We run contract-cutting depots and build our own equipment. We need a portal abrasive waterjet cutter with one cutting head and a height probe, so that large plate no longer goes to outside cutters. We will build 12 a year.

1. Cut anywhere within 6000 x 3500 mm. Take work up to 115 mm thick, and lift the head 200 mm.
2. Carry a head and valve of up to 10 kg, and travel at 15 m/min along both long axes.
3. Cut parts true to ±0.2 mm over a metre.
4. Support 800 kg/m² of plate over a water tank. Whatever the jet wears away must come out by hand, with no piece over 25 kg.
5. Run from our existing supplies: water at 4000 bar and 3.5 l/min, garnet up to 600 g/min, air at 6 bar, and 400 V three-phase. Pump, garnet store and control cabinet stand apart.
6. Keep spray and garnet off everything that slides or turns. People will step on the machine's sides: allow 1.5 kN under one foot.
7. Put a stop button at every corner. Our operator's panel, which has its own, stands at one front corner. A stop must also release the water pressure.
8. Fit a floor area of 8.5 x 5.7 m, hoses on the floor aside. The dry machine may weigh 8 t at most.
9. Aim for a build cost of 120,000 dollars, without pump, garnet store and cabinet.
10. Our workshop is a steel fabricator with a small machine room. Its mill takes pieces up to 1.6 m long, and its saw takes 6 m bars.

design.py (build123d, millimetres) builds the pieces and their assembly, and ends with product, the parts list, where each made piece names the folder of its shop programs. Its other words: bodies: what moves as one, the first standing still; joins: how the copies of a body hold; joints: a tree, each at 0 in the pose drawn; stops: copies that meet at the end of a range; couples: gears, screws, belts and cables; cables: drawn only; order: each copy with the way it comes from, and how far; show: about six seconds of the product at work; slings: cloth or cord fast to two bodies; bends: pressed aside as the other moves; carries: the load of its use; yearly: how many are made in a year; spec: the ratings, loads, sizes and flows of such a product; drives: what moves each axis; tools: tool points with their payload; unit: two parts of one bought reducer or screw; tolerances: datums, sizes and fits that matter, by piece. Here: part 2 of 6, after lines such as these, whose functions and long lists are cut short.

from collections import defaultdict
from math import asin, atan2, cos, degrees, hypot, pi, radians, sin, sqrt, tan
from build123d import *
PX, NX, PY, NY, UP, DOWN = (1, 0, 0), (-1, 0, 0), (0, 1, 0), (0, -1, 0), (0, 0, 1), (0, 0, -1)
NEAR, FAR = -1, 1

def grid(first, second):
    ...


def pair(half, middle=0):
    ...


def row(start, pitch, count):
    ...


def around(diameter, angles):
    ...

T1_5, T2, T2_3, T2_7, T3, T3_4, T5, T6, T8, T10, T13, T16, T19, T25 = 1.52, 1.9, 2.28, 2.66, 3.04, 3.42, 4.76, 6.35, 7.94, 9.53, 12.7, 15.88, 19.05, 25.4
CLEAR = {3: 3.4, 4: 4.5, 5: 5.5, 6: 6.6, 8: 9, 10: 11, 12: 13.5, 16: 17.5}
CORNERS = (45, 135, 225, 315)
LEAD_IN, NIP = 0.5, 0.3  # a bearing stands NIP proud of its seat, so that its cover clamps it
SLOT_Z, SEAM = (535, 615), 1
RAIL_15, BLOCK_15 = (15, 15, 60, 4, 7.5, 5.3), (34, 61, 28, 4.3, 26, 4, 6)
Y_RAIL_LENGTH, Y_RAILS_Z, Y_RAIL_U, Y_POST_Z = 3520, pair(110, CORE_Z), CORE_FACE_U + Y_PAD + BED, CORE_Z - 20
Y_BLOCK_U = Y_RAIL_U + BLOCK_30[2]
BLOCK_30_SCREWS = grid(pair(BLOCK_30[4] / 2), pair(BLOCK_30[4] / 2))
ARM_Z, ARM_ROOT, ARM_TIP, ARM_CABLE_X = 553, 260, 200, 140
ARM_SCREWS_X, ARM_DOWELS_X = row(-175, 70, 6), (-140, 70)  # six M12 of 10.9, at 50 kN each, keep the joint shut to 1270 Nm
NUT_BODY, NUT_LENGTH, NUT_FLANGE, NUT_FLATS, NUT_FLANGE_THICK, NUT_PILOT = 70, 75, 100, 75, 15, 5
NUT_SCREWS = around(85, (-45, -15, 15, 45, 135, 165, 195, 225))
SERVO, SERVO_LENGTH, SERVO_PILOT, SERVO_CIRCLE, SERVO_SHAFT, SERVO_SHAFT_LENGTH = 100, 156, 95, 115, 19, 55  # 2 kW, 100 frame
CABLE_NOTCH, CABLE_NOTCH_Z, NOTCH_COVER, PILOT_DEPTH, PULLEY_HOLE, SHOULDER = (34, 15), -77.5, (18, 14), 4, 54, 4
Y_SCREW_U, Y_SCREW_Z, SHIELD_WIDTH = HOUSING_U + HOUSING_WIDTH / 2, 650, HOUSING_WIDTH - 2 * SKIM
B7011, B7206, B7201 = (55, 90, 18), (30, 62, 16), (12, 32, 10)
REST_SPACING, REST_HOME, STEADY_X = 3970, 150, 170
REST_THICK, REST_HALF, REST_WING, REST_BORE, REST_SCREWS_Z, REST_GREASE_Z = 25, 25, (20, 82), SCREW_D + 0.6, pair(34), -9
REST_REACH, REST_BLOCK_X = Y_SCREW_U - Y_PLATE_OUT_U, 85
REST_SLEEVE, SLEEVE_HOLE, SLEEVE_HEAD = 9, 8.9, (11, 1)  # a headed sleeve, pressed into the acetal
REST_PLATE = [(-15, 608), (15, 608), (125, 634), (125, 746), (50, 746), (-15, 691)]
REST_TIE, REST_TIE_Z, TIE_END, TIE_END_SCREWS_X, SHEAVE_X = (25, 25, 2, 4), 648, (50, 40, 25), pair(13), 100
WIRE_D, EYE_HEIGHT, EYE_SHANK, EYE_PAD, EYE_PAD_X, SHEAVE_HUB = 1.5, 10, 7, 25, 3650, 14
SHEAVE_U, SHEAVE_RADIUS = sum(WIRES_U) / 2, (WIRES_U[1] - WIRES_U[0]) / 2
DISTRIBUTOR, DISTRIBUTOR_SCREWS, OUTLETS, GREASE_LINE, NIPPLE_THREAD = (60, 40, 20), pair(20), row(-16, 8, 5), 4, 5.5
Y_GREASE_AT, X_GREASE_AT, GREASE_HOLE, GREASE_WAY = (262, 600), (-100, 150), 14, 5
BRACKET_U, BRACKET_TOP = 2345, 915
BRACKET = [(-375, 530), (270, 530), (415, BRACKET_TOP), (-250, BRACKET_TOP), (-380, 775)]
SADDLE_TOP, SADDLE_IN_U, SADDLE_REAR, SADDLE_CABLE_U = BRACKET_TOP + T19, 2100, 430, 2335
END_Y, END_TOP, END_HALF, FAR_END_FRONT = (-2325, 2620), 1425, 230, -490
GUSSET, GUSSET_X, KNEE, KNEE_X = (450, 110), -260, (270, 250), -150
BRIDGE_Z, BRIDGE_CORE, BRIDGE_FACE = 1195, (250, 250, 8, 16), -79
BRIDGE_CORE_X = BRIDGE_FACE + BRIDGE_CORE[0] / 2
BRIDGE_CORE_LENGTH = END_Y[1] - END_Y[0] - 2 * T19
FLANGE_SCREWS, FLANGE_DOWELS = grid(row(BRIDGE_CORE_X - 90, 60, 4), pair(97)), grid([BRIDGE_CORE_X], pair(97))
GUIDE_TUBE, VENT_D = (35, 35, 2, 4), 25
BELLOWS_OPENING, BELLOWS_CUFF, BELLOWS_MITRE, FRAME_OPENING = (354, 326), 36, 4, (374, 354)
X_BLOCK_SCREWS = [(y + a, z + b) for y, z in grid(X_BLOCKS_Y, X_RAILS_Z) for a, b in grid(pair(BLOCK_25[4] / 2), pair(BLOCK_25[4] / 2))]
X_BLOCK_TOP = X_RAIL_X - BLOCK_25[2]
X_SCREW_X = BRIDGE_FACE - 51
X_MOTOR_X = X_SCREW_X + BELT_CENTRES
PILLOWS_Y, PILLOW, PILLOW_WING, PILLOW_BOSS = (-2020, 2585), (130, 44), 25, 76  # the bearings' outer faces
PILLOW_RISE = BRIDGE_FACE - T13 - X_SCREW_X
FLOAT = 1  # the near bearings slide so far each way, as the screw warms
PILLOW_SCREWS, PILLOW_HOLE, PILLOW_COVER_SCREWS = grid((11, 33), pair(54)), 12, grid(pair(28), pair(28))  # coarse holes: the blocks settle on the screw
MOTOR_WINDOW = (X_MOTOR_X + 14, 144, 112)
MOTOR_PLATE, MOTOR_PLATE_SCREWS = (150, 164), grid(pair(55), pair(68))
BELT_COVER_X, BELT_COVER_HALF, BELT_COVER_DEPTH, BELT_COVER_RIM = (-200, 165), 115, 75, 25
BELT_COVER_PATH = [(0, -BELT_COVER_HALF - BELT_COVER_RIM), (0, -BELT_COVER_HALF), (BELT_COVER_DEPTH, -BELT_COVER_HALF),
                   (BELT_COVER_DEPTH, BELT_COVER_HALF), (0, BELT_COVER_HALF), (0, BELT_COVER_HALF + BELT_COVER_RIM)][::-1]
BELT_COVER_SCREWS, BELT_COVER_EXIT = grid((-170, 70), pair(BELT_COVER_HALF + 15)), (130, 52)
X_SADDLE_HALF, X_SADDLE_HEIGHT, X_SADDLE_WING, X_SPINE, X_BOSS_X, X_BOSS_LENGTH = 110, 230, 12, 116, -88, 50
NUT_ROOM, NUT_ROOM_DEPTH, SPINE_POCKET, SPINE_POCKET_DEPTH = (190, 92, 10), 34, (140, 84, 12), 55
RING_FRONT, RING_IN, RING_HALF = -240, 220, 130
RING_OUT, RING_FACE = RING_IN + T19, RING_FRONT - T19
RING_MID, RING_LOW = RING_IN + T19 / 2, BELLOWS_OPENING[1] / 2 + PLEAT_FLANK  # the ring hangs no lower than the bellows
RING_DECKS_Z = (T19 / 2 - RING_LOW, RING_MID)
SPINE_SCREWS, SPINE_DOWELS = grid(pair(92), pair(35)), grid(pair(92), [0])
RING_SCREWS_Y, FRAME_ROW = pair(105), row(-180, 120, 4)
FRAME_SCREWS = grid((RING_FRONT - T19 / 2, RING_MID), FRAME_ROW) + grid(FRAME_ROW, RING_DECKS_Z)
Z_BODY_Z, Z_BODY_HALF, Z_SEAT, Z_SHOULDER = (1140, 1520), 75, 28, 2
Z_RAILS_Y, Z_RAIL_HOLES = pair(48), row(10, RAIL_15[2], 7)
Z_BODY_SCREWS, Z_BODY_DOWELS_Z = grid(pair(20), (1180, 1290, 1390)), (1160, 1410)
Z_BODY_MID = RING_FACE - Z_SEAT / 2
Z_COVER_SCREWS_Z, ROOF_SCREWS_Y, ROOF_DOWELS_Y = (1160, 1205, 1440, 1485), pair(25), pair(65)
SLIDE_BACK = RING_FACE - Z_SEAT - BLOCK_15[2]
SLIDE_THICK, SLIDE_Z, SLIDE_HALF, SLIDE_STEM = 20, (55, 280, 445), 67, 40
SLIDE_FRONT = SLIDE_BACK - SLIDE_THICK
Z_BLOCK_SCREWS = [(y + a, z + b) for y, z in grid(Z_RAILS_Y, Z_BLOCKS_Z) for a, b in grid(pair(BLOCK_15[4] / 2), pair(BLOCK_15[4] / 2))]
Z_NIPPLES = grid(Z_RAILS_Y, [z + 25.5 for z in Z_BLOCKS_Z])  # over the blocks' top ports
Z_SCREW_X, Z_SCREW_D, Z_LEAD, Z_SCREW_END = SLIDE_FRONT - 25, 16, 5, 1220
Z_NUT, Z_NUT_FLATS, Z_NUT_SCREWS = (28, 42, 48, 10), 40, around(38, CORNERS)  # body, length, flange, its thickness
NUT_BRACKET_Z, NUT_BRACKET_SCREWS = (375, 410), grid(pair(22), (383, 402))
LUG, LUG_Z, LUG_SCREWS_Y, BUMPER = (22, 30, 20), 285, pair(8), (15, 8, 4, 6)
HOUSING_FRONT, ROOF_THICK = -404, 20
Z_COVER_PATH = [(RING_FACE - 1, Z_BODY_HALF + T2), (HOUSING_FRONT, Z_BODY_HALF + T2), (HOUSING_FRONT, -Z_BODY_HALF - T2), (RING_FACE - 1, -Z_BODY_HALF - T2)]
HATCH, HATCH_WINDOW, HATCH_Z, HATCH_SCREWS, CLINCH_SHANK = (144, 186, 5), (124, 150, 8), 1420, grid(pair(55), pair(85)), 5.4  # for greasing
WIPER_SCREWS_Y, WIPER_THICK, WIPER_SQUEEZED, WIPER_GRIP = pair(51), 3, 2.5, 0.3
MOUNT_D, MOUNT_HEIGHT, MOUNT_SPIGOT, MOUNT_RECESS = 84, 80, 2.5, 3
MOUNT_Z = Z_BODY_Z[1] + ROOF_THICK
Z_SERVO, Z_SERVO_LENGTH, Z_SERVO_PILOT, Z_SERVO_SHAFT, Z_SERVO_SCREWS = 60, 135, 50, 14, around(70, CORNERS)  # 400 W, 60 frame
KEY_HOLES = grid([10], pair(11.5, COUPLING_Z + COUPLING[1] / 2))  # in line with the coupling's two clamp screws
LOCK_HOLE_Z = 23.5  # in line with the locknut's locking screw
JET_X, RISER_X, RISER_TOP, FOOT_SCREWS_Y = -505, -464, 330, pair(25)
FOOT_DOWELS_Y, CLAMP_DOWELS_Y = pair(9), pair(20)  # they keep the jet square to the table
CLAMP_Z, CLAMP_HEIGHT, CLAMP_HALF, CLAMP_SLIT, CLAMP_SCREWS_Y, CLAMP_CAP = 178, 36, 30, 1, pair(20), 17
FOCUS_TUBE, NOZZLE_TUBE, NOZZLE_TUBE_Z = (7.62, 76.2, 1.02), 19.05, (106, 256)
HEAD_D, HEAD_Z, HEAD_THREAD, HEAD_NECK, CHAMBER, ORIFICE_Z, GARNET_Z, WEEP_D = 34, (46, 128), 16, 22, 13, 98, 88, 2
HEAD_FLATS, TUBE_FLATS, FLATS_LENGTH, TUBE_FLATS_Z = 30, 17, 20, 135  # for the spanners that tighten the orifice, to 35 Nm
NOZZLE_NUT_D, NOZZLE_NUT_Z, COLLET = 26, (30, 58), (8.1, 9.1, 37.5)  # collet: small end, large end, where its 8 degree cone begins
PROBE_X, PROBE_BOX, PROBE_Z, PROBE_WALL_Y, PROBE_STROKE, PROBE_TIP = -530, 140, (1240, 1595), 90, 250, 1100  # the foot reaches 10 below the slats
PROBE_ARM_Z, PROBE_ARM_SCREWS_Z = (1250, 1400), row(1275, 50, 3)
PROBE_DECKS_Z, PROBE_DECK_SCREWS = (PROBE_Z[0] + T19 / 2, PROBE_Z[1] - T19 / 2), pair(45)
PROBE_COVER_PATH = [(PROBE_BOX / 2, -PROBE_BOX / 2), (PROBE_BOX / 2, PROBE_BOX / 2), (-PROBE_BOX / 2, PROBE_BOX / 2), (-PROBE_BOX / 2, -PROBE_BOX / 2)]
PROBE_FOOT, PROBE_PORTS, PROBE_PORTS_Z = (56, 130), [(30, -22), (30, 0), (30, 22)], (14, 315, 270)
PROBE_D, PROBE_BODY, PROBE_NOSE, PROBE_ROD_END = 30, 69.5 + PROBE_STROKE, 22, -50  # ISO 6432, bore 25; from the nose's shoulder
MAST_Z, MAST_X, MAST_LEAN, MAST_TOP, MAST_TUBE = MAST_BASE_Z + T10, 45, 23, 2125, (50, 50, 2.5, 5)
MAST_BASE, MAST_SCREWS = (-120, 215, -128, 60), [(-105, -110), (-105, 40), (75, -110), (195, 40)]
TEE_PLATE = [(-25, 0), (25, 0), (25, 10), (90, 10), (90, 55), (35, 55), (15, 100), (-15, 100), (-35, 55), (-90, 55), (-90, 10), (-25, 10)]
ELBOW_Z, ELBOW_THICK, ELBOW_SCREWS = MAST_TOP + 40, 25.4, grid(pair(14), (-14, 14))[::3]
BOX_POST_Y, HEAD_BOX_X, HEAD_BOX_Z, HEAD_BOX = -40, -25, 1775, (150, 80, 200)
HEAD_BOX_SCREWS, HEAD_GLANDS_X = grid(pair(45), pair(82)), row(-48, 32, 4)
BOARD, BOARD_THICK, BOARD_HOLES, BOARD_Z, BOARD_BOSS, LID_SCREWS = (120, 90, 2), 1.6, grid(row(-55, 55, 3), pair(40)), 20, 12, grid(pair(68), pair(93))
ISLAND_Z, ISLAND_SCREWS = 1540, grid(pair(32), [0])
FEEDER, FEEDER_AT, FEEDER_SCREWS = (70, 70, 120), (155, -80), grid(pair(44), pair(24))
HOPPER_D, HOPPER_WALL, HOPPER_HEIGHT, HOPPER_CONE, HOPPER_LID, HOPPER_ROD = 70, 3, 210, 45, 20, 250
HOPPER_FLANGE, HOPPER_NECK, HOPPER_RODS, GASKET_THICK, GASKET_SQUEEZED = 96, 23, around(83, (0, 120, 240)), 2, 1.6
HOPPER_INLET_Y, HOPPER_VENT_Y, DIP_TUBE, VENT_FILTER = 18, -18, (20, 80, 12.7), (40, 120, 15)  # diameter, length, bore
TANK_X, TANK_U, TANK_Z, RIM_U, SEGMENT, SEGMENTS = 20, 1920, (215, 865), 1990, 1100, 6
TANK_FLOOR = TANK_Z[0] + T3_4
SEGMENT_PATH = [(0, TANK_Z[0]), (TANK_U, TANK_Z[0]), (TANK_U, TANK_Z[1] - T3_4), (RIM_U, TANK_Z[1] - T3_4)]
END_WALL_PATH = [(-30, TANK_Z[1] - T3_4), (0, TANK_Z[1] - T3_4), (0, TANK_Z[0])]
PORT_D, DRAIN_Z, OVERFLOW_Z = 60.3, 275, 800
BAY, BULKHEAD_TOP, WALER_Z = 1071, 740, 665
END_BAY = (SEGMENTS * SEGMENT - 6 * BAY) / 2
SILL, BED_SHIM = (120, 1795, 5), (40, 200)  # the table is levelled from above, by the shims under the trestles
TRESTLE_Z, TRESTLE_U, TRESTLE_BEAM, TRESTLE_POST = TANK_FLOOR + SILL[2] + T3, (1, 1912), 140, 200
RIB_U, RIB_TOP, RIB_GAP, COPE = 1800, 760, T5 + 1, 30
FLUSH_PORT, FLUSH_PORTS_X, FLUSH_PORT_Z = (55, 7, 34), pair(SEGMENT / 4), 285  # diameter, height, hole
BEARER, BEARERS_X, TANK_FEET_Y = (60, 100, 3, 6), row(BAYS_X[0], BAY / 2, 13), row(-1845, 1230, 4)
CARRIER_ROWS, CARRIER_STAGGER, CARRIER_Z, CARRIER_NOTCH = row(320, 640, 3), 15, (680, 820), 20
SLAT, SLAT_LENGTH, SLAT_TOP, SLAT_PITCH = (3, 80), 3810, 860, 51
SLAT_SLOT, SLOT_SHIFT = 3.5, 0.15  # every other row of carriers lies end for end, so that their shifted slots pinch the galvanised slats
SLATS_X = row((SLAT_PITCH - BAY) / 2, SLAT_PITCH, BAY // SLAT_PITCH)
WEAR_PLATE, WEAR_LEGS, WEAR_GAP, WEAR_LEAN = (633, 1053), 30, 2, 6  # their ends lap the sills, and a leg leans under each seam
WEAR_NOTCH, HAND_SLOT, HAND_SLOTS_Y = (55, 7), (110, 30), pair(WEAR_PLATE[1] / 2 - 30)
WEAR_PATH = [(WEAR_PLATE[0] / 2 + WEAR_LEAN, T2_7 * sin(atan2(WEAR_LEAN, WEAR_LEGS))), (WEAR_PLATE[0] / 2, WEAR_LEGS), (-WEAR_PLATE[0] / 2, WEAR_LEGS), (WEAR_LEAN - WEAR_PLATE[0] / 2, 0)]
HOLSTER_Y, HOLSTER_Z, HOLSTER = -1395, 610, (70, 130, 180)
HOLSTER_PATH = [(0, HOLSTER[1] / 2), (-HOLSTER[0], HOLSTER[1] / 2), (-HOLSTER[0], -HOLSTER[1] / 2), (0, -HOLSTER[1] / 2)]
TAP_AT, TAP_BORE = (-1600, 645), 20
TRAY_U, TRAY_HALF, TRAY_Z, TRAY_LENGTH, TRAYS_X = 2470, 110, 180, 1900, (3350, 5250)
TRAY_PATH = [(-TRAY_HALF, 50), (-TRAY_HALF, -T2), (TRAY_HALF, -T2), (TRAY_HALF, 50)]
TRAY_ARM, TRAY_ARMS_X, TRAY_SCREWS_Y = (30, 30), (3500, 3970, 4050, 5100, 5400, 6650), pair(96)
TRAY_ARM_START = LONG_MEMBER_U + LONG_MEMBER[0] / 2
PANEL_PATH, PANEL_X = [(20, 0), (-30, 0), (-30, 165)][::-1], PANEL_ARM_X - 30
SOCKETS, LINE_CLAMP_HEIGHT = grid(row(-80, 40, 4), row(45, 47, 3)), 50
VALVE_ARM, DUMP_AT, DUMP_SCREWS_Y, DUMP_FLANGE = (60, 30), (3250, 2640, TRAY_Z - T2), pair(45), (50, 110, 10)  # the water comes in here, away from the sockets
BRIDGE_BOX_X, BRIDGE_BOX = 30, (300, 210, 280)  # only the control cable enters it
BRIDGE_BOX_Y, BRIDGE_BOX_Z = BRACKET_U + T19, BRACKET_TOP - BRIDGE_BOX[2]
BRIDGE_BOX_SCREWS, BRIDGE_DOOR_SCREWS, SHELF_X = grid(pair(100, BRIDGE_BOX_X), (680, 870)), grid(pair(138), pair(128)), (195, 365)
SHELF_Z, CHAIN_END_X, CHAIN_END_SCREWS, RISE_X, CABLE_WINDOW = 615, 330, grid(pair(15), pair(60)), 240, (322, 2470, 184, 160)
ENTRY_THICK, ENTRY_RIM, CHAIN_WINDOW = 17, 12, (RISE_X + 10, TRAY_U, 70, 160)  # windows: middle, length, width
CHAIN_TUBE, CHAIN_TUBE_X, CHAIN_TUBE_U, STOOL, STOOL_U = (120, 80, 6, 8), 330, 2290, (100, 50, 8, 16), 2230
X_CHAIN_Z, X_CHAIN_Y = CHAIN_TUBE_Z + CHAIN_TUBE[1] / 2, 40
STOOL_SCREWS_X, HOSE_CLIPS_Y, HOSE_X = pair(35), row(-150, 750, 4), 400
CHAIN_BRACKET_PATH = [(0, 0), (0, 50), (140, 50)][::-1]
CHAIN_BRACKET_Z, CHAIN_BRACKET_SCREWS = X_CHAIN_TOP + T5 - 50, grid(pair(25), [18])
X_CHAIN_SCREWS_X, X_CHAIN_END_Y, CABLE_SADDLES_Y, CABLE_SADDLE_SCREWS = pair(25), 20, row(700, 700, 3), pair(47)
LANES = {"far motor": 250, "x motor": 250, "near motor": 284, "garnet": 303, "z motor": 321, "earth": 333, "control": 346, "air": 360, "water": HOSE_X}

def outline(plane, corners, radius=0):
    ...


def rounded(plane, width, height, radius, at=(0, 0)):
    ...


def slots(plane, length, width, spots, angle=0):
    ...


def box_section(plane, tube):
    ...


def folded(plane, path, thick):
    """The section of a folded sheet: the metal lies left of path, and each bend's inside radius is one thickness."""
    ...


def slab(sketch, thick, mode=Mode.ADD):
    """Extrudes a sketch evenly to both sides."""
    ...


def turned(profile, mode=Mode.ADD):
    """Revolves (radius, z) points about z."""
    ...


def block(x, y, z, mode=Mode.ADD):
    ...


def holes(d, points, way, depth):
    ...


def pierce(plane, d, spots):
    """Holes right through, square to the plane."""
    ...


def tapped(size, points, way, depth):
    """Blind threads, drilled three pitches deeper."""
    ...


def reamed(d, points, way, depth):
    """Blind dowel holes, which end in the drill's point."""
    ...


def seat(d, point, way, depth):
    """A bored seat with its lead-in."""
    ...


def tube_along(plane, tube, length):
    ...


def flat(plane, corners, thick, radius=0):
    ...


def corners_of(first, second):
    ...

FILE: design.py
def make_screw_rest():
    """Stands along y on its wings. The screw slides in its bore; on the carriage, it spreads grease on the screw for the turning nut."""
    wing, span = REST_WING[0], REST_WING[1] / 2
    with BuildPart() as part:
        with BuildSketch(Plane.YZ) as side:
            Polygon((0, -span), (wing, -span), (wing, -REST_HALF), (REST_REACH + REST_HALF, -REST_HALF), (REST_REACH + REST_HALF, REST_HALF), (wing, REST_HALF), (wing, span), (0, span), align=None)
            fillet([v for v in side.vertices() if v.X == wing and abs(v.Y) == REST_HALF], 3.5)
            fillet(side.vertices().group_by(Axis.X)[-1], 15)
        extrude(amount=REST_THICK / 2, both=True)
        seat(REST_BORE, (REST_THICK / 2, REST_REACH, 0), NX, REST_THICK)
        pierce(Plane.XZ, SLEEVE_HOLE, grid([0], REST_SCREWS_Z))
        holes(GREASE_WAY, [(0, 0, REST_GREASE_Z)], PY, REST_REACH)
    return part.part


def make_rest_plate():
    with BuildPart() as part:
        slab(outline(Plane.XZ, REST_PLATE, 4), T16)
        pierce(Plane.XZ, CLEAR[8], [(REST_BLOCK_X + x, Y_RAILS_Z[1] + z) for x, z in BLOCK_30_SCREWS])
        pierce(Plane.XZ, CLEAR[6], [(SHEAVE_X + x, REST_TIE_Z) for x in TIE_END_SCREWS_X])
        pierce(Plane.XZ, 6, [(0, Y_SCREW_Z + z) for z in REST_SCREWS_Z])
    return part.part


def make_rest_tie():
    return tube_along(Plane.YZ, REST_TIE, REST_SPACING - 2 * SHEAVE_X - TIE_END[0])


def make_rest_tie_end():
    length, width, height = TIE_END
    with BuildPart() as part:
        block(pair(length / 2), (-width, 0), pair(height / 2))
        tapped(6, [(x, 0, 0) for x in TIE_END_SCREWS_X], NY, 16)
        tapped(6, [(0, SHEAVE_U - Y_BLOCK_U, height / 2)], DOWN, 13)
    return part.part


def make_eye_pad():
    with BuildPart() as part:
        slab(rounded(Plane.XZ, EYE_PAD, EYE_PAD, 3), T8)
        pierce(Plane.XZ, 6, [(0, 0)])
    return part.part


# ================================================================ Bridge

def bracket(box):
    with BuildPart() as part:
        slab(outline(Plane.XZ, BRACKET), T19)
        pierce(Plane.XZ, CLEAR[12], grid(ARM_SCREWS_X, [ARM_Z]))
        pierce(Plane.XZ, 8, grid(ARM_DOWELS_X, [ARM_Z]))
        if box:
            pierce(Plane.XZ, 10, BRIDGE_BOX_SCREWS)
    return part.part


def make_near_bracket():
    return bracket(False)


def make_far_bracket():
    return bracket(True)


def make_near_saddle():
    with BuildPart() as part:
        slab(outline(Plane.XY, corners_of((BRACKET[3][0] - 10, SADDLE_REAR), (-BRACKET_U - T19 - 8, -SADDLE_IN_U)), 10), T19)
        pierce(Plane.XY, 20, [(LANES["near motor"], -SADDLE_CABLE_U)])  # M20 x 1.5 for a gland
    return part.part


def entry_screws(window):
    x, y, length, width = window
    return grid(pair((length + ENTRY_RIM) / 2, x), pair((width + ENTRY_RIM) / 2, y))


def make_far_saddle():
    with BuildPart() as part:
        slab(outline(Plane.XY, corners_of((FAR_END_FRONT - 10, SADDLE_REAR), (SADDLE_IN_U, END_Y[1] + T25 + 15)), 10), T19)
        pierce(Plane.XY, 20, [(LANES["far motor"], SADDLE_CABLE_U)])
        pierce(Plane.XY, 5, entry_screws(CABLE_WINDOW))
        slab(rounded(Plane.XY, *CABLE_WINDOW[2:], 10, CABLE_WINDOW[:2]), T19, Mode.SUBTRACT)
    return part.part


def make_chain_shelf():
    """Carries the Y chain's moving end, and the plate that grips its lines."""
    with BuildPart() as part:
        extrude(outline(Plane.XY, corners_of(SHELF_X, (BRIDGE_BOX_Y, BRIDGE_BOX_Y + BRIDGE_BOX[1]))), amount=T10, dir=UP)
        extrude(rounded(Plane.XY, *CHAIN_WINDOW[2:], 10, CHAIN_WINDOW[:2]), amount=T10, mode=Mode.SUBTRACT)
        pierce(Plane.XY, CLEAR[5], entry_screws(CHAIN_WINDOW))
        pierce(Plane.XY, CLEAR[6], [(CHAIN_END_X + x, TRAY_U + y) for x, y in CHAIN_END_SCREWS])
    return part.part


def make_near_end_plate():
    with BuildPart() as part:
        slab(outline(Plane.XZ, corners_of(pair(END_HALF), (SADDLE_TOP - BRIDGE_Z, END_TOP - BRIDGE_Z))), T25)
        pierce(Plane.XZ, CLEAR[12], FLANGE_SCREWS)
        pierce(Plane.XZ, 10, FLANGE_DOWELS)
    return part.part


def make_far_end_plate():
    with BuildPart() as part:
        slab(outline(Plane.XZ, corners_of((FAR_END_FRONT, END_HALF), (SADDLE_TOP - BRIDGE_Z, END_TOP - BRIDGE_Z))), T25)
        pierce(Plane.XZ, CLEAR[12], FLANGE_SCREWS)
        pierce(Plane.XZ, 10, FLANGE_DOWELS)
        slab(rounded(Plane.XZ, *MOTOR_WINDOW[1:], 8, (MOTOR_WINDOW[0], 0)), T25, Mode.SUBTRACT)
        pierce(Plane.XZ, 40, [(X_SCREW_X, 0)])
        pierce(Plane.XZ, 8, [(X_MOTOR_X + x, z) for x, z in MOTOR_PLATE_SCREWS])
        pierce(Plane.XZ, 6, BELT_COVER_SCREWS)
    return part.part


def make_gusset():
    return flat(Plane.YZ, [(-15, 0), (0, 15), (0, GUSSET[1]), (-15, GUSSET[1]), (-GUSSET[0], 15), (-GUSSET[0], 0)], T13)


def make_knee():
    return flat(Plane.YZ, [(15, 0), (KNEE[0], 0), (KNEE[0], -15), (15, -KNEE[1]), (0, -KNEE[1]), (0, -15)], T13)


def make_bridge_core():
    with BuildPart() as part:
        slab(box_section(Plane.XZ, BRIDGE_CORE), BRIDGE_CORE_LENGTH)
        pierce(Plane.XY, VENT_D, grid(pair(70), row(BRIDGE_CORE_LENGTH / 2 - 50, -50, 4)))  # air for the X motor
    return part.part


def make_bridge_flange():
    with BuildPart() as part:
        slab(rounded(Plane.XZ, BRIDGE_CORE[0], BRIDGE_CORE[1], BRIDGE_CORE[3], (BRIDGE_CORE_X, 0)), T19)
        slab(rounded(Plane.XZ, *MOTOR_WINDOW[1:], 8, (MOTOR_WINDOW[0], 0)), T19, Mode.SUBTRACT)
        pierce(Plane.XZ, 12, FLANGE_SCREWS)
        pierce(Plane.XZ, 10, FLANGE_DOWELS)
    return part.part


def make_bellows_guide():
    return tube_along(Plane.XZ, GUIDE_TUBE, BRIDGE_CORE_LENGTH - 40)


def make_pillow_pad():
    with BuildPart() as part:
        slab(rounded(Plane.YZ, PILLOW[1] + 10, PILLOW[0] + 10, 5, (PILLOW[1] / 2, 0)), T13)
        pierce(Plane.YZ, 10, PILLOW_SCREWS)
    return part.part


def pillow_block(depth):
    """Around the screw's axis, from its outer face in along y."""
    wing, boss, half = PILLOW_RISE - PILLOW_WING, PILLOW_BOSS / 2, PILLOW[0] / 2
    with BuildPart() as part:
        with BuildSketch(Plane.XZ) as side:
            Polygon((PILLOW_RISE, -half), (PILLOW_RISE, half), (wing, half), (wing, boss), (-boss, boss), (-boss, -boss), (wing, -boss), (wing, -half), align=None)
            fillet([v for v in side.vertices() if abs(abs(v.Y) - boss) < 0.01], 8)
        extrude(amount=PILLOW[1], dir=PY)
        seat(B7206[1], (0, 0, 0), PY, depth)
        pierce(Plane.XZ, B7206[1] - 2 * SHOULDER, [(0, 0)])
        tapped(5, [(x, 0, z) for x, z in PILLOW_COVER_SCREWS], PY, 11)
        pierce(Plane.YZ, PILLOW_HOLE, PILLOW_SCREWS)
    return part.part


def make_pillow_block():
    return pillow_block(2 * B7206[2] - NIP)


def make_floating_block():
    return pillow_block(2 * (B7206[2] + FLOAT))


def make_pillow_cover():
    with BuildPart() as part:
        extrude(rounded(Plane.XY, PILLOW_BOSS - 2, PILLOW_BOSS - 2, 7), amount=T6)
        pierce(Plane.XY, B7206[1] - 2 * SHOULDER, [(0, 0)])
        pierce(Plane.XY, CLEAR[5], PILLOW_COVER_SCREWS)
    return part.part


def make_motor_plate():
    with BuildPart() as part:
        slab(rounded(Plane.XZ, *MOTOR_PLATE, 8), T10)
        pierce(Plane.XZ, SERVO_PILOT + 0.3, [(0, 0)])
        pierce(Plane.XZ, CLEAR[8], around(SERVO_CIRCLE, CORNERS))
        slab(slots(Plane.XZ, 15, CLEAR[8], MOTOR_PLATE_SCREWS), T10, Mode.SUBTRACT)  # the plate slides to tension the belt
        slab(slots(Plane.XZ, 42, 18, [(MOTOR_PLATE[0] / 2, 0)]), T10, Mode.SUBTRACT)  # cable notch
    return part.part


def make_belt_cover():
    with BuildPart() as part:
        extrude(folded(Plane.YZ.offset(BELT_COVER_X[0]), BELT_COVER_PATH, T1_5), amount=BELT_COVER_X[1] - BELT_COVER_X[0], dir=PX)
        holes(CLEAR[6], [(x, 0, z) for x, z in BELT_COVER_SCREWS], PY, T1_5)
        holes(20.5, [(*BELT_COVER_EXIT, -BELT_COVER_HALF)], DOWN, T1_5)
    return part.part


def make_belt_cover_end():
    return flat(Plane.YZ, corners_of((0.5, BELT_COVER_DEPTH + T1_5), pair(BELT_COVER_HALF + T1_5)), T1_5, 3)


def make_stool():
    with BuildPart() as part:
        slab(box_section(Plane.YZ, STOOL), CHAIN_TUBE[0])
        holes(8, [(x, 0, STOOL[1] / 2) for x in STOOL_SCREWS_X], DOWN, STOOL[2])
    return part.part


def make_chain_tube():
    half, wall = CHAIN_TUBE[1] / 2, CHAIN_TUBE[2]
    with BuildPart() as part:
        slab(box_section(Plane.XZ, CHAIN_TUBE), 2 * CHAIN_TUBE_U)
        holes(CLEAR[8], [(x, y, -half) for x, y in grid(STOOL_SCREWS_X, pair(STOOL_U))], UP, wall)
        holes(15, [(x, y, half) for x, y in grid(STOOL_SCREWS_X, pair(STOOL_U))], DOWN, wall)  # screws and key pass here
        holes(6, [(x, y, half) for x, y in grid(X_CHAIN_SCREWS_X, [X_CHAIN_Y]) + grid(CABLE_SADDLE_SCREWS, CABLE_SADDLES_Y)], DOWN, wall)
        holes(6, [(CHAIN_TUBE[0] / 2, y, 18) for y in HOSE_CLIPS_Y], NX, wall)
    return part.part


# ================================================================ X carriage, about the bridge's axis

def make_x_saddle():
    """A tee: its wings lie on the four blocks, its spine carries the ring, and a boss takes the ball nut."""
    length, spine, bore_end = pair(X_SADDLE_HALF), pair(X_SPINE / 2), X_SADDLE_HALF - X_BOSS_LENGTH
    with BuildPart() as part:
        block((X_BLOCK_TOP - X_SADDLE_WING, X_BLOCK_TOP), length, pair(X_SADDLE_HEIGHT / 2))
        block((RING_FRONT, X_BLOCK_TOP), length, spine)
        block((X_BLOCK_TOP, X_BOSS_X), (bore_end, X_SADDLE_HALF), spine)
        extrude(rounded(Plane.YZ.offset(X_BLOCK_TOP), *NUT_ROOM, (bore_end - NUT_ROOM[0] / 2, 0)), amount=-NUT_ROOM_DEPTH, mode=Mode.SUBTRACT)
        extrude(rounded(Plane.YZ.offset(RING_FRONT), *SPINE_POCKET), amount=SPINE_POCKET_DEPTH, mode=Mode.SUBTRACT)
        seat(NUT_BODY, (X_SCREW_X, X_SADDLE_HALF, 0), NY, X_BOSS_LENGTH)
        tapped(8, [(X_SCREW_X + x, X_SADDLE_HALF, z) for z, x in NUT_SCREWS], NY, 18)
        pierce(Plane.YZ, CLEAR[6], X_BLOCK_SCREWS)
        tapped(10, [(RING_FRONT, y, z) for y, z in SPINE_SCREWS], PX, 19)
        reamed(6, [(RING_FRONT, y, z) for y, z in SPINE_DOWELS], PX, 12)
    return part.part


def ring_wall(x):
    """Front or rear wall of the carriage's ring; x is its middle."""
    block(pair(T19 / 2, x), pair(RING_HALF), (-RING_LOW, RING_OUT))
    pierce(Plane.YZ, CLEAR[8], grid(RING_SCREWS_Y, RING_DECKS_Z))
    for y, way in ((RING_HALF, NY), (-RING_HALF, PY)):
        tapped(5, [(x, y, z) for z in FRAME_ROW], way, 11)


def ring_deck():
    block((RING_FRONT, RING_IN), pair(RING_HALF), pair(T19 / 2))
    for x, way in ((RING_FRONT, PX), (RING_IN, NX)):
        tapped(8, [(x, y, 0) for y in RING_SCREWS_Y], way, 18)
    for y, way in ((RING_HALF, NY), (-RING_HALF, PY)):
        tapped(5, [(x, y, 0) for x in FRAME_ROW], way, 11)


def make_ring_front():
    with BuildPart() as part:
        ring_wall(RING_FRONT - T19 / 2)
        pierce(Plane.YZ, CLEAR[10], SPINE_SCREWS)
        pierce(Plane.YZ, 6, SPINE_DOWELS + [(0, z - BRIDGE_Z) for z in Z_BODY_DOWELS_Z])
        pierce(Plane.YZ, CLEAR[8], [X_GREASE_AT])
        pierce(Plane.YZ, 5, [(X_GREASE_AT[0] + y, X_GREASE_AT[1]) for y in DISTRIBUTOR_SCREWS])
        pierce(Plane.YZ, 8, [(y, z - BRIDGE_Z) for y, z in Z_BODY_SCREWS])
        pierce(Plane.YZ, CLEAR[8], [(PROBE_WALL_Y + T19 / 2, z - BRIDGE_Z) for z in PROBE_ARM_SCREWS_Z])
    return part.part


def make_ring_rear():
    with BuildPart() as part:
        ring_wall(RING_MID)
        pierce(Plane.YZ, 8, [(y, CHAIN_BRACKET_Z - BRIDGE_Z + z) for y, z in CHAIN_BRACKET_SCREWS])
    return part.part


def make_ring_top():
    with BuildPart() as part:
        ring_deck()
        pierce(Plane.XY, 8, MAST_SCREWS)
    return part.part


def make_ring_bottom():
    with BuildPart() as part:
        ring_deck()
    return part.part


def make_bellows_frame():
    with BuildPart() as part:
        slab(outline(Plane.XZ, corners_of((RING_FACE, RING_OUT), (-RING_LOW, RING_OUT)), 4), T3)
        slab(rounded(Plane.XZ, *FRAME_OPENING, 5), T3, Mode.SUBTRACT)
        pierce(Plane.XZ, CLEAR[5], FRAME_SCREWS)
    return part.part


def make_chain_bracket():
    with BuildPart() as part:
        slab(folded(Plane.XZ, CHAIN_BRACKET_PATH, T5), 80)
        holes(CLEAR[8], [(0, y, z) for y, z in CHAIN_BRACKET_SCREWS], PX, T5)
        pierce(Plane.XY, CLEAR[6], [(CHAIN_TUBE_X - RING_OUT + x, X_CHAIN_END_Y) for x in X_CHAIN_SCREWS_X])
    return part.part


# ================================================================ Z unit

def make_z_body():
    """From the ring's face forward; the rails butt against the middle land."""
    land, middle, (bottom, top) = -Z_SEAT - Z_SHOULDER, -Z_SEAT / 2, (0, Z_BODY_Z[1] - Z_BODY_Z[0])
    with BuildPart() as part:
        block((-Z_SEAT, 0), pair(Z_BODY_HALF), (bottom, top))
        block((land, 0), pair(Z_RAILS_Y[1] - RAIL_15[0] / 2), (bottom, top))
        tapped(4, [(-Z_SEAT, y, z) for y, z in grid(Z_RAILS_Y, Z_RAIL_HOLES)], PX, 12)
        pierce(Plane.YZ, CLEAR[8], [(y, z - Z_BODY_Z[0]) for y, z in Z_BODY_SCREWS])
        pierce(Plane.YZ, 6, [(0, z - Z_BODY_Z[0]) for z in Z_BODY_DOWELS_Z])
        holes(15, [(land, y, z - Z_BODY_Z[0]) for y, z in Z_BODY_SCREWS], PX, 9)
        tapped(8, [(middle, y, top) for y in ROOF_SCREWS_Y], DOWN, 18)
        reamed(6, [(middle, y, top) for y in ROOF_DOWELS_Y], DOWN, 12)
        tapped(8, [(middle, y, bottom) for y in ROOF_SCREWS_Y], UP, 16)
        for y, way in ((Z_BODY_HALF, NY), (-Z_BODY_HALF, PY)):
            tapped(4, [(middle, y, z - Z_BODY_Z[0]) for z in Z_COVER_SCREWS_Z], way, 10)
    return part.part


def housing_plan():
    return outline(Plane.XY, corners_of((HOUSING_FRONT, RING_FACE), pair(Z_BODY_HALF + T2)), 2 * T2)


def make_z_roof():
    with BuildPart() as part:
        extrude(housing_plan(), amount=ROOF_THICK, dir=UP)
        seat(Z_SERVO_PILOT, (Z_SCREW_X, 0, ROOF_THICK), DOWN, MOUNT_RECESS)
        pierce(Plane.XY, B7201[1] - 5, [(Z_SCREW_X, 0)])
        pierce(Plane.XY, CLEAR[5], [(Z_SCREW_X + x, y) for x, y in Z_SERVO_SCREWS])
        pierce(Plane.XY, CLEAR[8], grid([Z_BODY_MID], ROOF_SCREWS_Y))
        pierce(Plane.XY, 6, grid([Z_BODY_MID], ROOF_DOWELS_Y))
        tapped(BUMPER[2], [(SLIDE_BACK - SLIDE_THICK / 2, 0, 0)], UP, 8)
    return part.part


def make_z_floor():
    with BuildPart() as part:
        extrude(housing_plan(), amount=T6, dir=DOWN)
        slab(rounded(Plane.XY, SLIDE_THICK + 3, 2 * SLIDE_STEM + 3, 1, (SLIDE_BACK - SLIDE_THICK / 2, 0)), 2 * T6, Mode.SUBTRACT)
        pierce(Plane.XY, CLEAR[8], grid([Z_BODY_MID], ROOF_SCREWS_Y))
        pierce(Plane.XY, 4, grid([SLIDE_BACK - SLIDE_THICK / 2], WIPER_SCREWS_Y) + [(SLIDE_BACK + 13, 0)])
    return part.part


def round_the_slide(thick, gap):
    with BuildPart() as part:
        extrude(rounded(Plane.XY, SLIDE_THICK + 16, 2 * WIPER_SCREWS_Y[1] + 16, 5), amount=-thick)
        block(pair(SLIDE_THICK / 2 + gap), pair(SLIDE_STEM + gap), (-thick, 0), Mode.SUBTRACT)
        pierce(Plane.XY, CLEAR[4], grid([0], WIPER_SCREWS_Y))
    return part.part


def make_z_wiper():
    return round_the_slide(WIPER_THICK, -WIPER_GRIP)


def make_wiper_plate():
    return round_the_slide(T1_5, 1.5)

def make_z_cover():
    middle = HATCH_Z - Z_BODY_Z[0]
    with BuildPart() as part:
        extrude(folded(Plane.XY, Z_COVER_PATH, T2), amount=Z_BODY_Z[1] - Z_BODY_Z[0], dir=UP)
        pierce(Plane.XZ, CLEAR[4], [(Z_BODY_MID, z - Z_BODY_Z[0]) for z in Z_COVER_SCREWS_Z])
        extrude(rounded(Plane.YZ.offset(HOUSING_FRONT), *HATCH_WINDOW, (0, middle)), amount=T2, mode=Mode.SUBTRACT)
        holes(CLINCH_SHANK, [(HOUSING_FRONT, y, middle + z) for y, z in HATCH_SCREWS], PX, T2)
    return part.part


def make_z_hatch():
    """Comes off sideways, between the cover and the head."""
    with BuildPart() as part:
        extrude(rounded(Plane.YZ, *HATCH), amount=-T2)
        pierce(Plane.YZ, CLEAR[4], HATCH_SCREWS)
    return part.part


MOUNT_SEAT = 2 * B7201[2] - MOUNT_RECESS
MOUNT_SPIGOT_SIDE = [(Z_SERVO_PILOT / 2 - LEAD_IN, -MOUNT_SPIGOT), (Z_SERVO_PILOT / 2, LEAD_IN - MOUNT_SPIGOT), (Z_SERVO_PILOT / 2, NIP), (MOUNT_D / 2, NIP)]
MOUNT_BEARING_BORE = [(B7201[1] / 2 + LEAD_IN, -MOUNT_SPIGOT), (B7201[1] / 2, LEAD_IN - MOUNT_SPIGOT), (B7201[1] / 2, MOUNT_SEAT), (14, MOUNT_SEAT)]
MOUNT_MOTOR_BORE = [(Z_SERVO_PILOT / 2 + LEAD_IN, MOUNT_HEIGHT), (Z_SERVO_PILOT / 2, MOUNT_HEIGHT - LEAD_IN), (Z_SERVO_PILOT / 2, MOUNT_HEIGHT - 4), (22, MOUNT_HEIGHT - 4),
                    (22, MOUNT_SEAT + 3), (14, MOUNT_SEAT + 3)]


def make_z_motor_mount():
    """Its foot stands clear of the roof, so that its screws clamp the bearings' outer rings."""
    with BuildPart() as part:
        turned(MOUNT_SPIGOT_SIDE + [(MOUNT_D / 2, MOUNT_HEIGHT)] + MOUNT_MOTOR_BORE + MOUNT_BEARING_BORE[::-1])
        tapped(5, [(x, y, NIP) for x, y in Z_SERVO_SCREWS], UP, 12)
        tapped(5, [(x, y, MOUNT_HEIGHT) for x, y in Z_SERVO_SCREWS], DOWN, 12)
        holes(8, [(MOUNT_D / 2, y, z - MOUNT_Z) for y, z in KEY_HOLES], NX, MOUNT_D / 2)  # for the key; set screws shut them
        holes(6, [(MOUNT_D / 2, 0, LOCK_HOLE_Z)], NX, MOUNT_D / 2)
    return part.part


def make_z_slide():
    bottom, neck, top = SLIDE_Z
    with BuildPart() as part:
        with BuildSketch(Plane.YZ) as face:
            Polygon((-SLIDE_STEM, bottom), (SLIDE_STEM, bottom), (SLIDE_STEM, neck), (SLIDE_HALF, neck + 12), (SLIDE_HALF, top), (-SLIDE_HALF, top), (-SLIDE_HALF, neck + 12), (-SLIDE_STEM, neck), align=None)
            fillet([v for v in face.vertices() if v.Y == neck], 8)
        extrude(amount=-SLIDE_THICK)
        pierce(Plane.YZ, CLEAR[4], Z_BLOCK_SCREWS)
        pierce(Plane.YZ, CLEAR[5], NUT_BRACKET_SCREWS + grid(LUG_SCREWS_Y, [LUG_Z + LUG[2] / 2]))
        pierce(Plane.YZ, 6, Z_NIPPLES)
        tapped(8, [(-SLIDE_THICK / 2, y, bottom) for y in FOOT_SCREWS_Y], UP, 18)
        reamed(6, [(-SLIDE_THICK / 2, y, bottom) for y in FOOT_DOWELS_Y], UP, 12)
    return part.part


def make_z_nut_bracket():
    """Around the screw's axis, down from the nut's flange."""
    back, height = SLIDE_FRONT - Z_SCREW_X, NUT_BRACKET_Z[1] - NUT_BRACKET_Z[0]
    with BuildPart() as part:
        block((-back, back), pair(29), (-height, 0))
        seat(Z_NUT[0], (0, 0, 0), DOWN, height)
        tapped(5, [(x, y, 0) for x, y in Z_NUT_SCREWS], DOWN, 12)
        tapped(5, [(back, y, z - NUT_BRACKET_Z[1]) for y, z in NUT_BRACKET_SCREWS], NX, 12)
    return part.part


def make_stop_lug():
    with BuildPart() as part:
        block((0, LUG[0]), pair(LUG[1] / 2), (0, LUG[2]))
        tapped(5, [(0, y, LUG[2] / 2) for y in LUG_SCREWS_Y], PX, 12)
    return part.part


def make_slide_foot():
    joints = (RISER_X + T19 / 2, SLIDE_BACK - SLIDE_THICK / 2)
    with BuildPart() as part:
        block((RISER_X, SLIDE_BACK), pair(SLIDE_STEM), (-T19, 0))
        pierce(Plane.XY, CLEAR[8], grid(joints, FOOT_SCREWS_Y))
        pierce(Plane.XY, 6, grid(joints, FOOT_DOWELS_Y))
    return part.part


def make_head_riser():
    with BuildPart() as part:
        block((0, T19), pair(SLIDE_STEM), (SLIDE_Z[0], RISER_TOP))
        pierce(Plane.YZ, CLEAR[6], grid([0], pair(10, CLAMP_Z)))
        pierce(Plane.YZ, 6, grid(CLAMP_DOWELS_Y, [CLAMP_Z]))
        tapped(8, [(T19 / 2, y, SLIDE_Z[0]) for y in FOOT_SCREWS_Y], UP, 18)
        reamed(6, [(T19 / 2, y, SLIDE_Z[0]) for y in FOOT_DOWELS_Y], UP, 12)
    return part.part


# ================================================================ Cutting head, about the jet

def make_head_clamp():
    back = RISER_X - JET_X
    with BuildPart() as part:
        block((CLAMP_SLIT / 2, back), pair(CLAMP_HALF), pair(CLAMP_HEIGHT / 2))
        pierce(Plane.XY, NOZZLE_TUBE, [(0, 0)])
        tapped(6, [(CLAMP_SLIT / 2, y, 0) for y in CLAMP_SCREWS_Y], PX, 15)
        tapped(6, [(back, 0, z) for z in pair(10)], NX, 13)
        reamed(6, [(back, y, 0) for y in CLAMP_DOWELS_Y], NX, 12)
    return part.part


def make_clamp_cap():
    with BuildPart() as part:
        block((-CLAMP_CAP, -CLAMP_SLIT / 2), pair(CLAMP_HALF), pair(CLAMP_HEIGHT / 2))
        pierce(Plane.XY, NOZZLE_TUBE, [(0, 0)])
        pierce(Plane.YZ, CLEAR[6], grid(CLAMP_SCREWS_Y, [0]))
    return part.part


HEAD_OUTSIDE = [(HEAD_THREAD / 2 - 1, HEAD_Z[0]), (HEAD_THREAD / 2, HEAD_Z[0] + 1), (HEAD_THREAD / 2, HEAD_Z[0] + HEAD_NECK), (HEAD_D / 2 - 5, HEAD_Z[0] + HEAD_NECK), (HEAD_D / 2, HEAD_Z[0] + HEAD_NECK + 10)]
HEAD_TUBE_BORE, HEAD_CORE, HEAD_CORE_Z, HEAD_THREAD_Z = FOCUS_TUBE[0] + 0.01, HEAD_THREAD - 1.5, 100, 104


def spanner_flats(across, z):
    for s in (NEAR, FAR):
        block(pair(across), (s * across / 2, s * across), (z, z + FLATS_LENGTH), Mode.SUBTRACT)


def make_head_body():
    """Threads M16 x 1.5 for the nozzle tube above and the nut below. The bores of the orifice and of the focusing tube are ground in line, in one holding."""
    with BuildPart() as part:
        turned([(0, HEAD_Z[0])] + HEAD_OUTSIDE + [(HEAD_D / 2, HEAD_Z[1]), (0, HEAD_Z[1])])
        spanner_flats(HEAD_FLATS, HEAD_Z[1] - FLATS_LENGTH)
        pierce(Plane.XY, HEAD_TUBE_BORE, [(0, 0)])
        for d, z in ((CHAMBER, FOCUS_TUBE[1]), (HEAD_CORE, HEAD_CORE_Z), (HEAD_THREAD, HEAD_THREAD_Z)):
            holes(d, [(0, 0, z)], UP, HEAD_Z[1] - z)
        holes(8, [(0, -HEAD_D / 2, GARNET_Z)], PY, HEAD_D / 2)
        holes(5, [(0, HEAD_D / 2, GARNET_Z)], NY, HEAD_D / 2)
        holes(WEEP_D, [(HEAD_D / 2, 0, (HEAD_CORE_Z + HEAD_THREAD_Z) / 2)], NX, HEAD_D / 2)  # a leak at the orifice leaves here, and can't load the thread
    return part.part


NOZZLE_NUT_OUTSIDE = [(8, NOZZLE_NUT_Z[0]), (NOZZLE_NUT_D / 2, NOZZLE_NUT_Z[0] + 8)]
NOZZLE_NUT_CONE = [(COLLET[1] / 2, HEAD_Z[0] - 5), (COLLET[0] / 2, COLLET[2])]


def make_nozzle_nut():
    """Its cone closes the collet on the focusing tube."""
    (bottom, top), cone_top = NOZZLE_NUT_Z, NOZZLE_NUT_CONE[0][1]
    with BuildPart() as part:
        turned(NOZZLE_NUT_OUTSIDE + [(NOZZLE_NUT_D / 2, top), (HEAD_THREAD / 2, top), (HEAD_THREAD / 2, cone_top + 3), (HEAD_CORE / 2, cone_top + 3), (HEAD_CORE / 2, cone_top)]
               + NOZZLE_NUT_CONE + [(COLLET[0] / 2, bottom)])
    return part.part


# ================================================================ Height probe

def make_probe_bracket():
    front, rear = pair(PROBE_BOX / 2, PROBE_X)
    with BuildPart() as part:
        slab(outline(Plane.XZ, [(front, PROBE_Z[0]), (rear, PROBE_Z[0]), (RING_FACE - 30, PROBE_ARM_Z[0]), (RING_FACE, PROBE_ARM_Z[0]), (RING_FACE, PROBE_ARM_Z[1]), (rear, PROBE_ARM_Z[1]), (rear, PROBE_Z[1]), (front, PROBE_Z[1])]), T19)
        pierce(Plane.XZ, CLEAR[6], [(PROBE_X + x, z) for x, z in grid(PROBE_DECK_SCREWS, PROBE_DECKS_Z)])
        tapped(8, [(RING_FACE, 0, z) for z in PROBE_ARM_SCREWS_Z], NX, 18)
    return part.part


def probe_deck():
    half = PROBE_BOX / 2 - T1_5
    with BuildSketch() as plan:
        Polygon(*corners_of(pair(half), (-PROBE_BOX / 2, half)), align=None)
        fillet(plan.vertices().group_by(Axis.Y)[-1], 3)
    slab(plan.sketch, T19)
    tapped(6, [(x, -PROBE_BOX / 2, 0) for x in PROBE_DECK_SCREWS], PY, 13)
    tapped(4, [(x, half, 0) for x in PROBE_DECK_SCREWS], NY, 10)


def make_probe_floor():
    with BuildPart() as part:
        probe_deck()
        pierce(Plane.XY, 22, [(0, 0)])  # M22 x 1.5, the nose of an ISO 6432 cylinder
    return part.part


def make_probe_roof():
    with BuildPart() as part:
        probe_deck()
        pierce(Plane.XY, 9, PROBE_PORTS)
        pierce(Plane.XY, PROBE_D + 1, [(0, 0)])  # the cylinder's tail passes here
    return part.part


def make_probe_cover():
    with BuildPart() as part:
        extrude(folded(Plane.XY.offset(PROBE_Z[0]), PROBE_COVER_PATH, T1_5), amount=PROBE_Z[1] - PROBE_Z[0], dir=UP)
        pierce(Plane.XZ, CLEAR[4], grid(PROBE_DECK_SCREWS, PROBE_DECKS_Z))
    return part.part


PROBE_FOOT_OUTSIDE = [(6, 0), (PROBE_FOOT[0] / 2, 55)]


def make_probe_foot():
    with BuildPart() as part:
        turned([(0, 0)] + PROBE_FOOT_OUTSIDE + [(PROBE_FOOT[0] / 2, PROBE_FOOT[1]), (0, PROBE_FOOT[1])])
        holes(10, [(0, 0, PROBE_FOOT[1])], DOWN, 23)  # M10 x 1.25, the rod of an ISO 6432 cylinder
        holes(8.8, [(0, 0, PROBE_FOOT[1])], DOWN, 27)
    return part.part


# ================================================================ Mast and hopper

def make_mast_base():
    with BuildPart() as part:
        extrude(outline(Plane.XY, corners_of(MAST_BASE[:2], MAST_BASE[2:]), 8), amount=T10, dir=UP)
        pierce(Plane.XY, CLEAR[8], MAST_SCREWS + [(MAST_X, 0)])
        pierce(Plane.XY, 6, [(FEEDER_AT[0] + x, FEEDER_AT[1] + y) for x, y in FEEDER_SCREWS])
    return part.part


MAST_LENGTH = (MAST_TOP - MAST_Z) / cos(radians(MAST_LEAN))


def make_mast():
    """Along z, with both ends mitred so that they lie level when it leans."""
    rise = MAST_TUBE[0] * tan(radians(MAST_LEAN))
    with BuildPart() as part:
        extrude(box_section(Plane.XY.offset(-rise), MAST_TUBE), amount=MAST_LENGTH + 2 * rise)
        slab(outline(Plane.XZ, [(-MAST_TUBE[0], -rise), (MAST_TUBE[0], rise), (MAST_TUBE[0], MAST_LENGTH + rise), (-MAST_TUBE[0], MAST_LENGTH - rise)]), 2 * MAST_TUBE[1], Mode.INTERSECT)
    return part.part


def make_mast_cap():
    with BuildPart() as part:
        extrude(rounded(Plane.XY, MAST_TUBE[0] + 14, MAST_TUBE[1] + 10, 5), amount=T6)
    return part.part


def make_mast_tee():
    with BuildPart() as part:
        slab(outline(Plane.YZ, TEE_PLATE), T10)
        pierce(Plane.YZ, 6, [(y, ELBOW_Z - MAST_TOP - T6 + z) for y, z in ELBOW_SCREWS])
    return part.part


def make_box_post():
    with BuildPart() as part:
        slab(outline(Plane.XZ, corners_of(pair(58), (MAST_Z, HEAD_BOX_Z + HEAD_BOX[2] / 2 - 5))), T6)
        pierce(Plane.XZ, CLEAR[5], [(x, HEAD_BOX_Z + z) for x, z in HEAD_BOX_SCREWS])
        pierce(Plane.XZ, 5, [(x, ISLAND_Z + z) for x, z in ISLAND_SCREWS])
    return part.part


HOPPER_BORE, HOPPER_RELIEF = HOPPER_D - 2 * HOPPER_WALL, (17.7, 3)
HOPPER_CONE_OUTSIDE = [(9, -HOPPER_NECK), (10, 1 - HOPPER_NECK), (10, -HOPPER_RELIEF[1]), (HOPPER_RELIEF[0] / 2, -HOPPER_RELIEF[1]), (HOPPER_RELIEF[0] / 2, 0), (20, 0), (HOPPER_D / 2, HOPPER_CONE - 14), (HOPPER_FLANGE / 2, HOPPER_CONE - 14)]
HOPPER_CONE_INSIDE = [(HOPPER_D / 2 + 0.2, HOPPER_CONE), (HOPPER_D / 2 + 0.2, HOPPER_CONE - 4), (HOPPER_BORE / 2, HOPPER_CONE - 4), (6, 7)]


def make_hopper_cone():
    """Its neck, M20 x 1.5, screws into the metering unit."""
    with BuildPart() as part:
        turned(HOPPER_CONE_OUTSIDE + [(HOPPER_FLANGE / 2, HOPPER_CONE)] + HOPPER_CONE_INSIDE + [(6, -HOPPER_NECK)])
        holes(5, [(x, y, HOPPER_CONE) for x, y in HOPPER_RODS], DOWN, 14)
    return part.part


def make_hopper_glass():
    with BuildPart() as part:
        turned(corners_of((HOPPER_BORE / 2, HOPPER_D / 2), (0, HOPPER_HEIGHT)))
    return part.part


def make_hopper_gasket():
    with BuildPart() as part:
        turned(corners_of((HOPPER_BORE / 2, HOPPER_D / 2), pair(GASKET_THICK / 2)))
    return part.part


HOPPER_LID_SPIGOT = [(HOPPER_BORE / 2 - 0.2 - LEAD_IN, -4), (HOPPER_BORE / 2 - 0.2, LEAD_IN - 4), (HOPPER_BORE / 2 - 0.2, 0), (HOPPER_FLANGE / 2, 0)]


def make_hopper_lid():
    with BuildPart() as part:
        turned([(0, -4)] + HOPPER_LID_SPIGOT + [(HOPPER_FLANGE / 2, HOPPER_LID), (0, HOPPER_LID)])
        pierce(Plane.XY, 20, [(0, HOPPER_INLET_Y), (0, HOPPER_VENT_Y)])  # M20 x 1.5: the hose's coupling over the dip tube, and the vent's filter
        pierce(Plane.XY, CLEAR[5], HOPPER_RODS)
    return part.part


DIP_TUBE_OUTSIDE = [(DIP_TUBE[0] / 2 - 1, 0), (DIP_TUBE[0] / 2, -1), (DIP_TUBE[0] / 2, -DIP_TUBE[1])]


def make_dip_tube():
    """Screwed up against the coupling. The garnet rises to its mouth and chokes the feed, well below the vent."""
    with BuildPart() as part:
        turned(DIP_TUBE_OUTSIDE + [(DIP_TUBE[2] / 2, -DIP_TUBE[1]), (DIP_TUBE[2] / 2, 0)])
    return part.part


def make_head_board():
    with BuildPart() as part:
        extrude(rounded(Plane.XY, *BOARD), amount=BOARD_THICK)
        pierce(Plane.XY, 3.2, BOARD_HOLES)
    return part.part


# ================================================================ Tank

def make_tank_segment():
    with BuildPart() as part:
        slab(folded(Plane.YZ, SEGMENT_PATH, T3_4), SEGMENT)
        holes(FLUSH_PORT[2], [(x, TANK_U, FLUSH_PORT_Z) for x in FLUSH_PORTS_X], NY, T3_4)
    return part.part


def end_wall(bore=0, ports=()):
    with BuildPart() as part:
        slab(folded(Plane.XZ, END_WALL_PATH, T3_4), TANK_U)
        if ports:
            pierce(Plane.YZ, bore, ports)
    return part.part


def make_front_wall():
    return end_wall()


def make_tap_wall():
    return end_wall(TAP_BORE, [(TAP_AT[0] + TANK_U / 2, TAP_AT[1])])


def make_rear_wall():
    return end_wall(PORT_D - 6, grid([0], (DRAIN_Z, OVERFLOW_Z)))


def make_waler():
    """Joins an end wall to the next bulkhead: together they are the beam that holds the water back."""
    with BuildPart() as part:
        block((0, END_BAY - T5 / 2), pair((TANK_U - T3_4) / 2), pair(T5 / 2))
        pierce(Plane.XY, 25, grid([END_BAY / 2], row(-750, 500, 4)))
    return part.part


def make_port_stub():
    with BuildPart() as part:
        turned(corners_of((PORT_D / 2 - 3, PORT_D / 2), (0, 100)))  # 2 inch pipe: overflow and filling
    return part.part


def carrier_notches():
    with Locations(*[(0, y + shift, CARRIER_Z[0] + CARRIER_NOTCH) for y, shift in grid(CARRIER_ROWS, pair(CARRIER_STAGGER))]):
        Box(T5, T5 + 1.2, BULKHEAD_TOP, align=(Align.CENTER, Align.CENTER, Align.MIN), mode=Mode.SUBTRACT)


def make_bulkhead():
    wall = TANK_U - T3_4
    with BuildPart() as part:
        slab(outline(Plane.YZ, [(0, TANK_FLOOR + COPE), (COPE, TANK_FLOOR), (wall - COPE, TANK_FLOOR), (wall, TANK_FLOOR + COPE), (wall, BULKHEAD_TOP), (0, BULKHEAD_TOP)]), T5)
        for a, b in zip(CARRIER_ROWS, CARRIER_ROWS[1:]):
            slab(rounded(Plane.YZ, 500, 370, 50, ((a + b) / 2, 465)), T5, Mode.SUBTRACT)
        carrier_notches()
    return part.part


def make_trestle():
    """A wear part, like the slats: it stands loose with a post under each row of carriers, and its end lies between two wall ribs."""
    with BuildPart() as part:
        block(pair(T5 / 2), TRESTLE_U, (BULKHEAD_TOP - TRESTLE_BEAM, BULKHEAD_TOP))
        for y in CARRIER_ROWS:
            block(pair(T5 / 2), pair(TRESTLE_POST / 2, y), (TRESTLE_Z, BULKHEAD_TOP))
        carrier_notches()
    return part.part


def make_wall_rib():
    """Over a bearer, it braces the side wall against the water."""
    wall = TANK_U - T3_4
    return flat(Plane.YZ, [(RIB_U, TANK_FLOOR), (wall - COPE, TANK_FLOOR), (wall, TANK_FLOOR + COPE), (wall, RIB_TOP), (RIB_U, RIB_TOP)], T3_4)


def make_wear_sill():
    with BuildPart() as part:
        block(pair(SILL[0] / 2), (WEAR_GAP / 2, WEAR_GAP / 2 + SILL[1]), (0, SILL[2]))
    return part.part


def make_bed_shim():
    with BuildPart() as part:
        extrude(rounded(Plane.XY, *BED_SHIM, 3), amount=T3)
    return part.part


def make_tank_bearer():
    with BuildPart() as part:
        slab(box_section(Plane.XZ, BEARER), 2 * TANK_U - 20)
        holes(22, [(0, y, -BEARER[1] / 2) for y in TANK_FEET_Y], UP, BEARER[2])
    return part.part


def make_foot_pad():
    with BuildPart() as part:
        extrude(rounded(Plane.XY, BEARER[0] + 10, 80, 5), amount=-T19)
        pierce(Plane.XY, 20, [(0, 0)])
    return part.part


def make_slat_carrier():
    """Spans one bay, and is cross-halved over its two supports. It takes the slats either way round."""
    with BuildPart() as part:
        block(pair(BAY / 2 + 20), pair(T5 / 2), CARRIER_Z)
        with Locations(*[(x + SLOT_SHIFT, 0, SLAT_TOP - SLAT[1]) for x in SLATS_X]):
            Box(SLAT_SLOT, T5, SLAT[1], align=(Align.CENTER, Align.CENTER, Align.MIN), mode=Mode.SUBTRACT)
        with Locations(*[(x, 0, CARRIER_Z[0]) for x in pair(BAY / 2)]):
            Box(T5 + 0.6, T5, CARRIER_NOTCH, align=(Align.CENTER, Align.CENTER, Align.MIN), mode=Mode.SUBTRACT)
    return part.part


def make_slat():
    with BuildPart() as part:
        block(pair(SLAT[0] / 2), pair(SLAT_LENGTH / 2), (-SLAT[1], 0))
    return part.part


def make_wear_plate():
    """Its legs are cut back over the sills, where its two hand slots lie."""
    length, height = WEAR_NOTCH
    with BuildPart() as part:
        slab(folded(Plane.XZ, WEAR_PATH, T2_7), WEAR_PLATE[1])
        for (x, z), (knee_x, knee_z) in (WEAR_PATH[:2], WEAR_PATH[:1:-1]):
            with Locations(*[Plane((x, y, z), x_dir=PY, z_dir=(knee_x - x, 0, knee_z - z)) for y in pair(WEAR_PLATE[1] / 2)]):
                Box(2 * length, 4 * T2_7, 2 * height, mode=Mode.SUBTRACT)
        extrude(slots(Plane.XY, *HAND_SLOT, grid([0], HAND_SLOTS_Y)), amount=WEAR_LEGS, mode=Mode.SUBTRACT)
    return part.part


def make_holster():
    with BuildPart() as part:
        extrude(folded(Plane.XY, HOLSTER_PATH, T2), amount=HOLSTER[2], dir=UP)
    return part.part


# ================================================================ Chain tray

def make_tray_arm():
    with BuildPart() as part:
        block(pair(TRAY_ARM[0] / 2), (TRAY_ARM_START - TRAY_U, TRAY_HALF), pair(TRAY_ARM[1] / 2))
        tapped(6, [(0, y, TRAY_ARM[1] / 2) for y in TRAY_SCREWS_Y], DOWN, 13)
    return part.part


def make_valve_arm():
    with BuildPart() as part:
        block(pair(VALVE_ARM[0] / 2), (TRAY_ARM_START - DUMP_AT[1], DUMP_FLANGE[1] / 2), (-VALVE_ARM[1], 0))
        tapped(8, [(0, y, 0) for y in DUMP_SCREWS_Y], DOWN, 17)
    return part.part


def tray(start):
    with BuildPart() as part:
        extrude(folded(Plane.YZ, TRAY_PATH, T2), amount=TRAY_LENGTH - SEAM, dir=PX)
        pierce(Plane.XY, CLEAR[6], grid([x - start for x in TRAY_ARMS_X if 0 < x - start < TRAY_LENGTH], TRAY_SCREWS_Y))
    return part.part


def make_front_tray():
    return tray(TRAYS_X[0])


def make_rear_tray():
    return tray(TRAYS_X[1])


def make_connector_plate():
    with BuildPart() as part:
        slab(folded(Plane.XZ, PANEL_PATH, T5), 2 * TRAY_HALF - 10)
        pierce(Plane.XY, CLEAR[6], grid([0], TRAY_SCREWS_Y))
        pierce(Plane.YZ, 20.5, SOCKETS)  # for M20 x 1.5 shanks
    return part.part
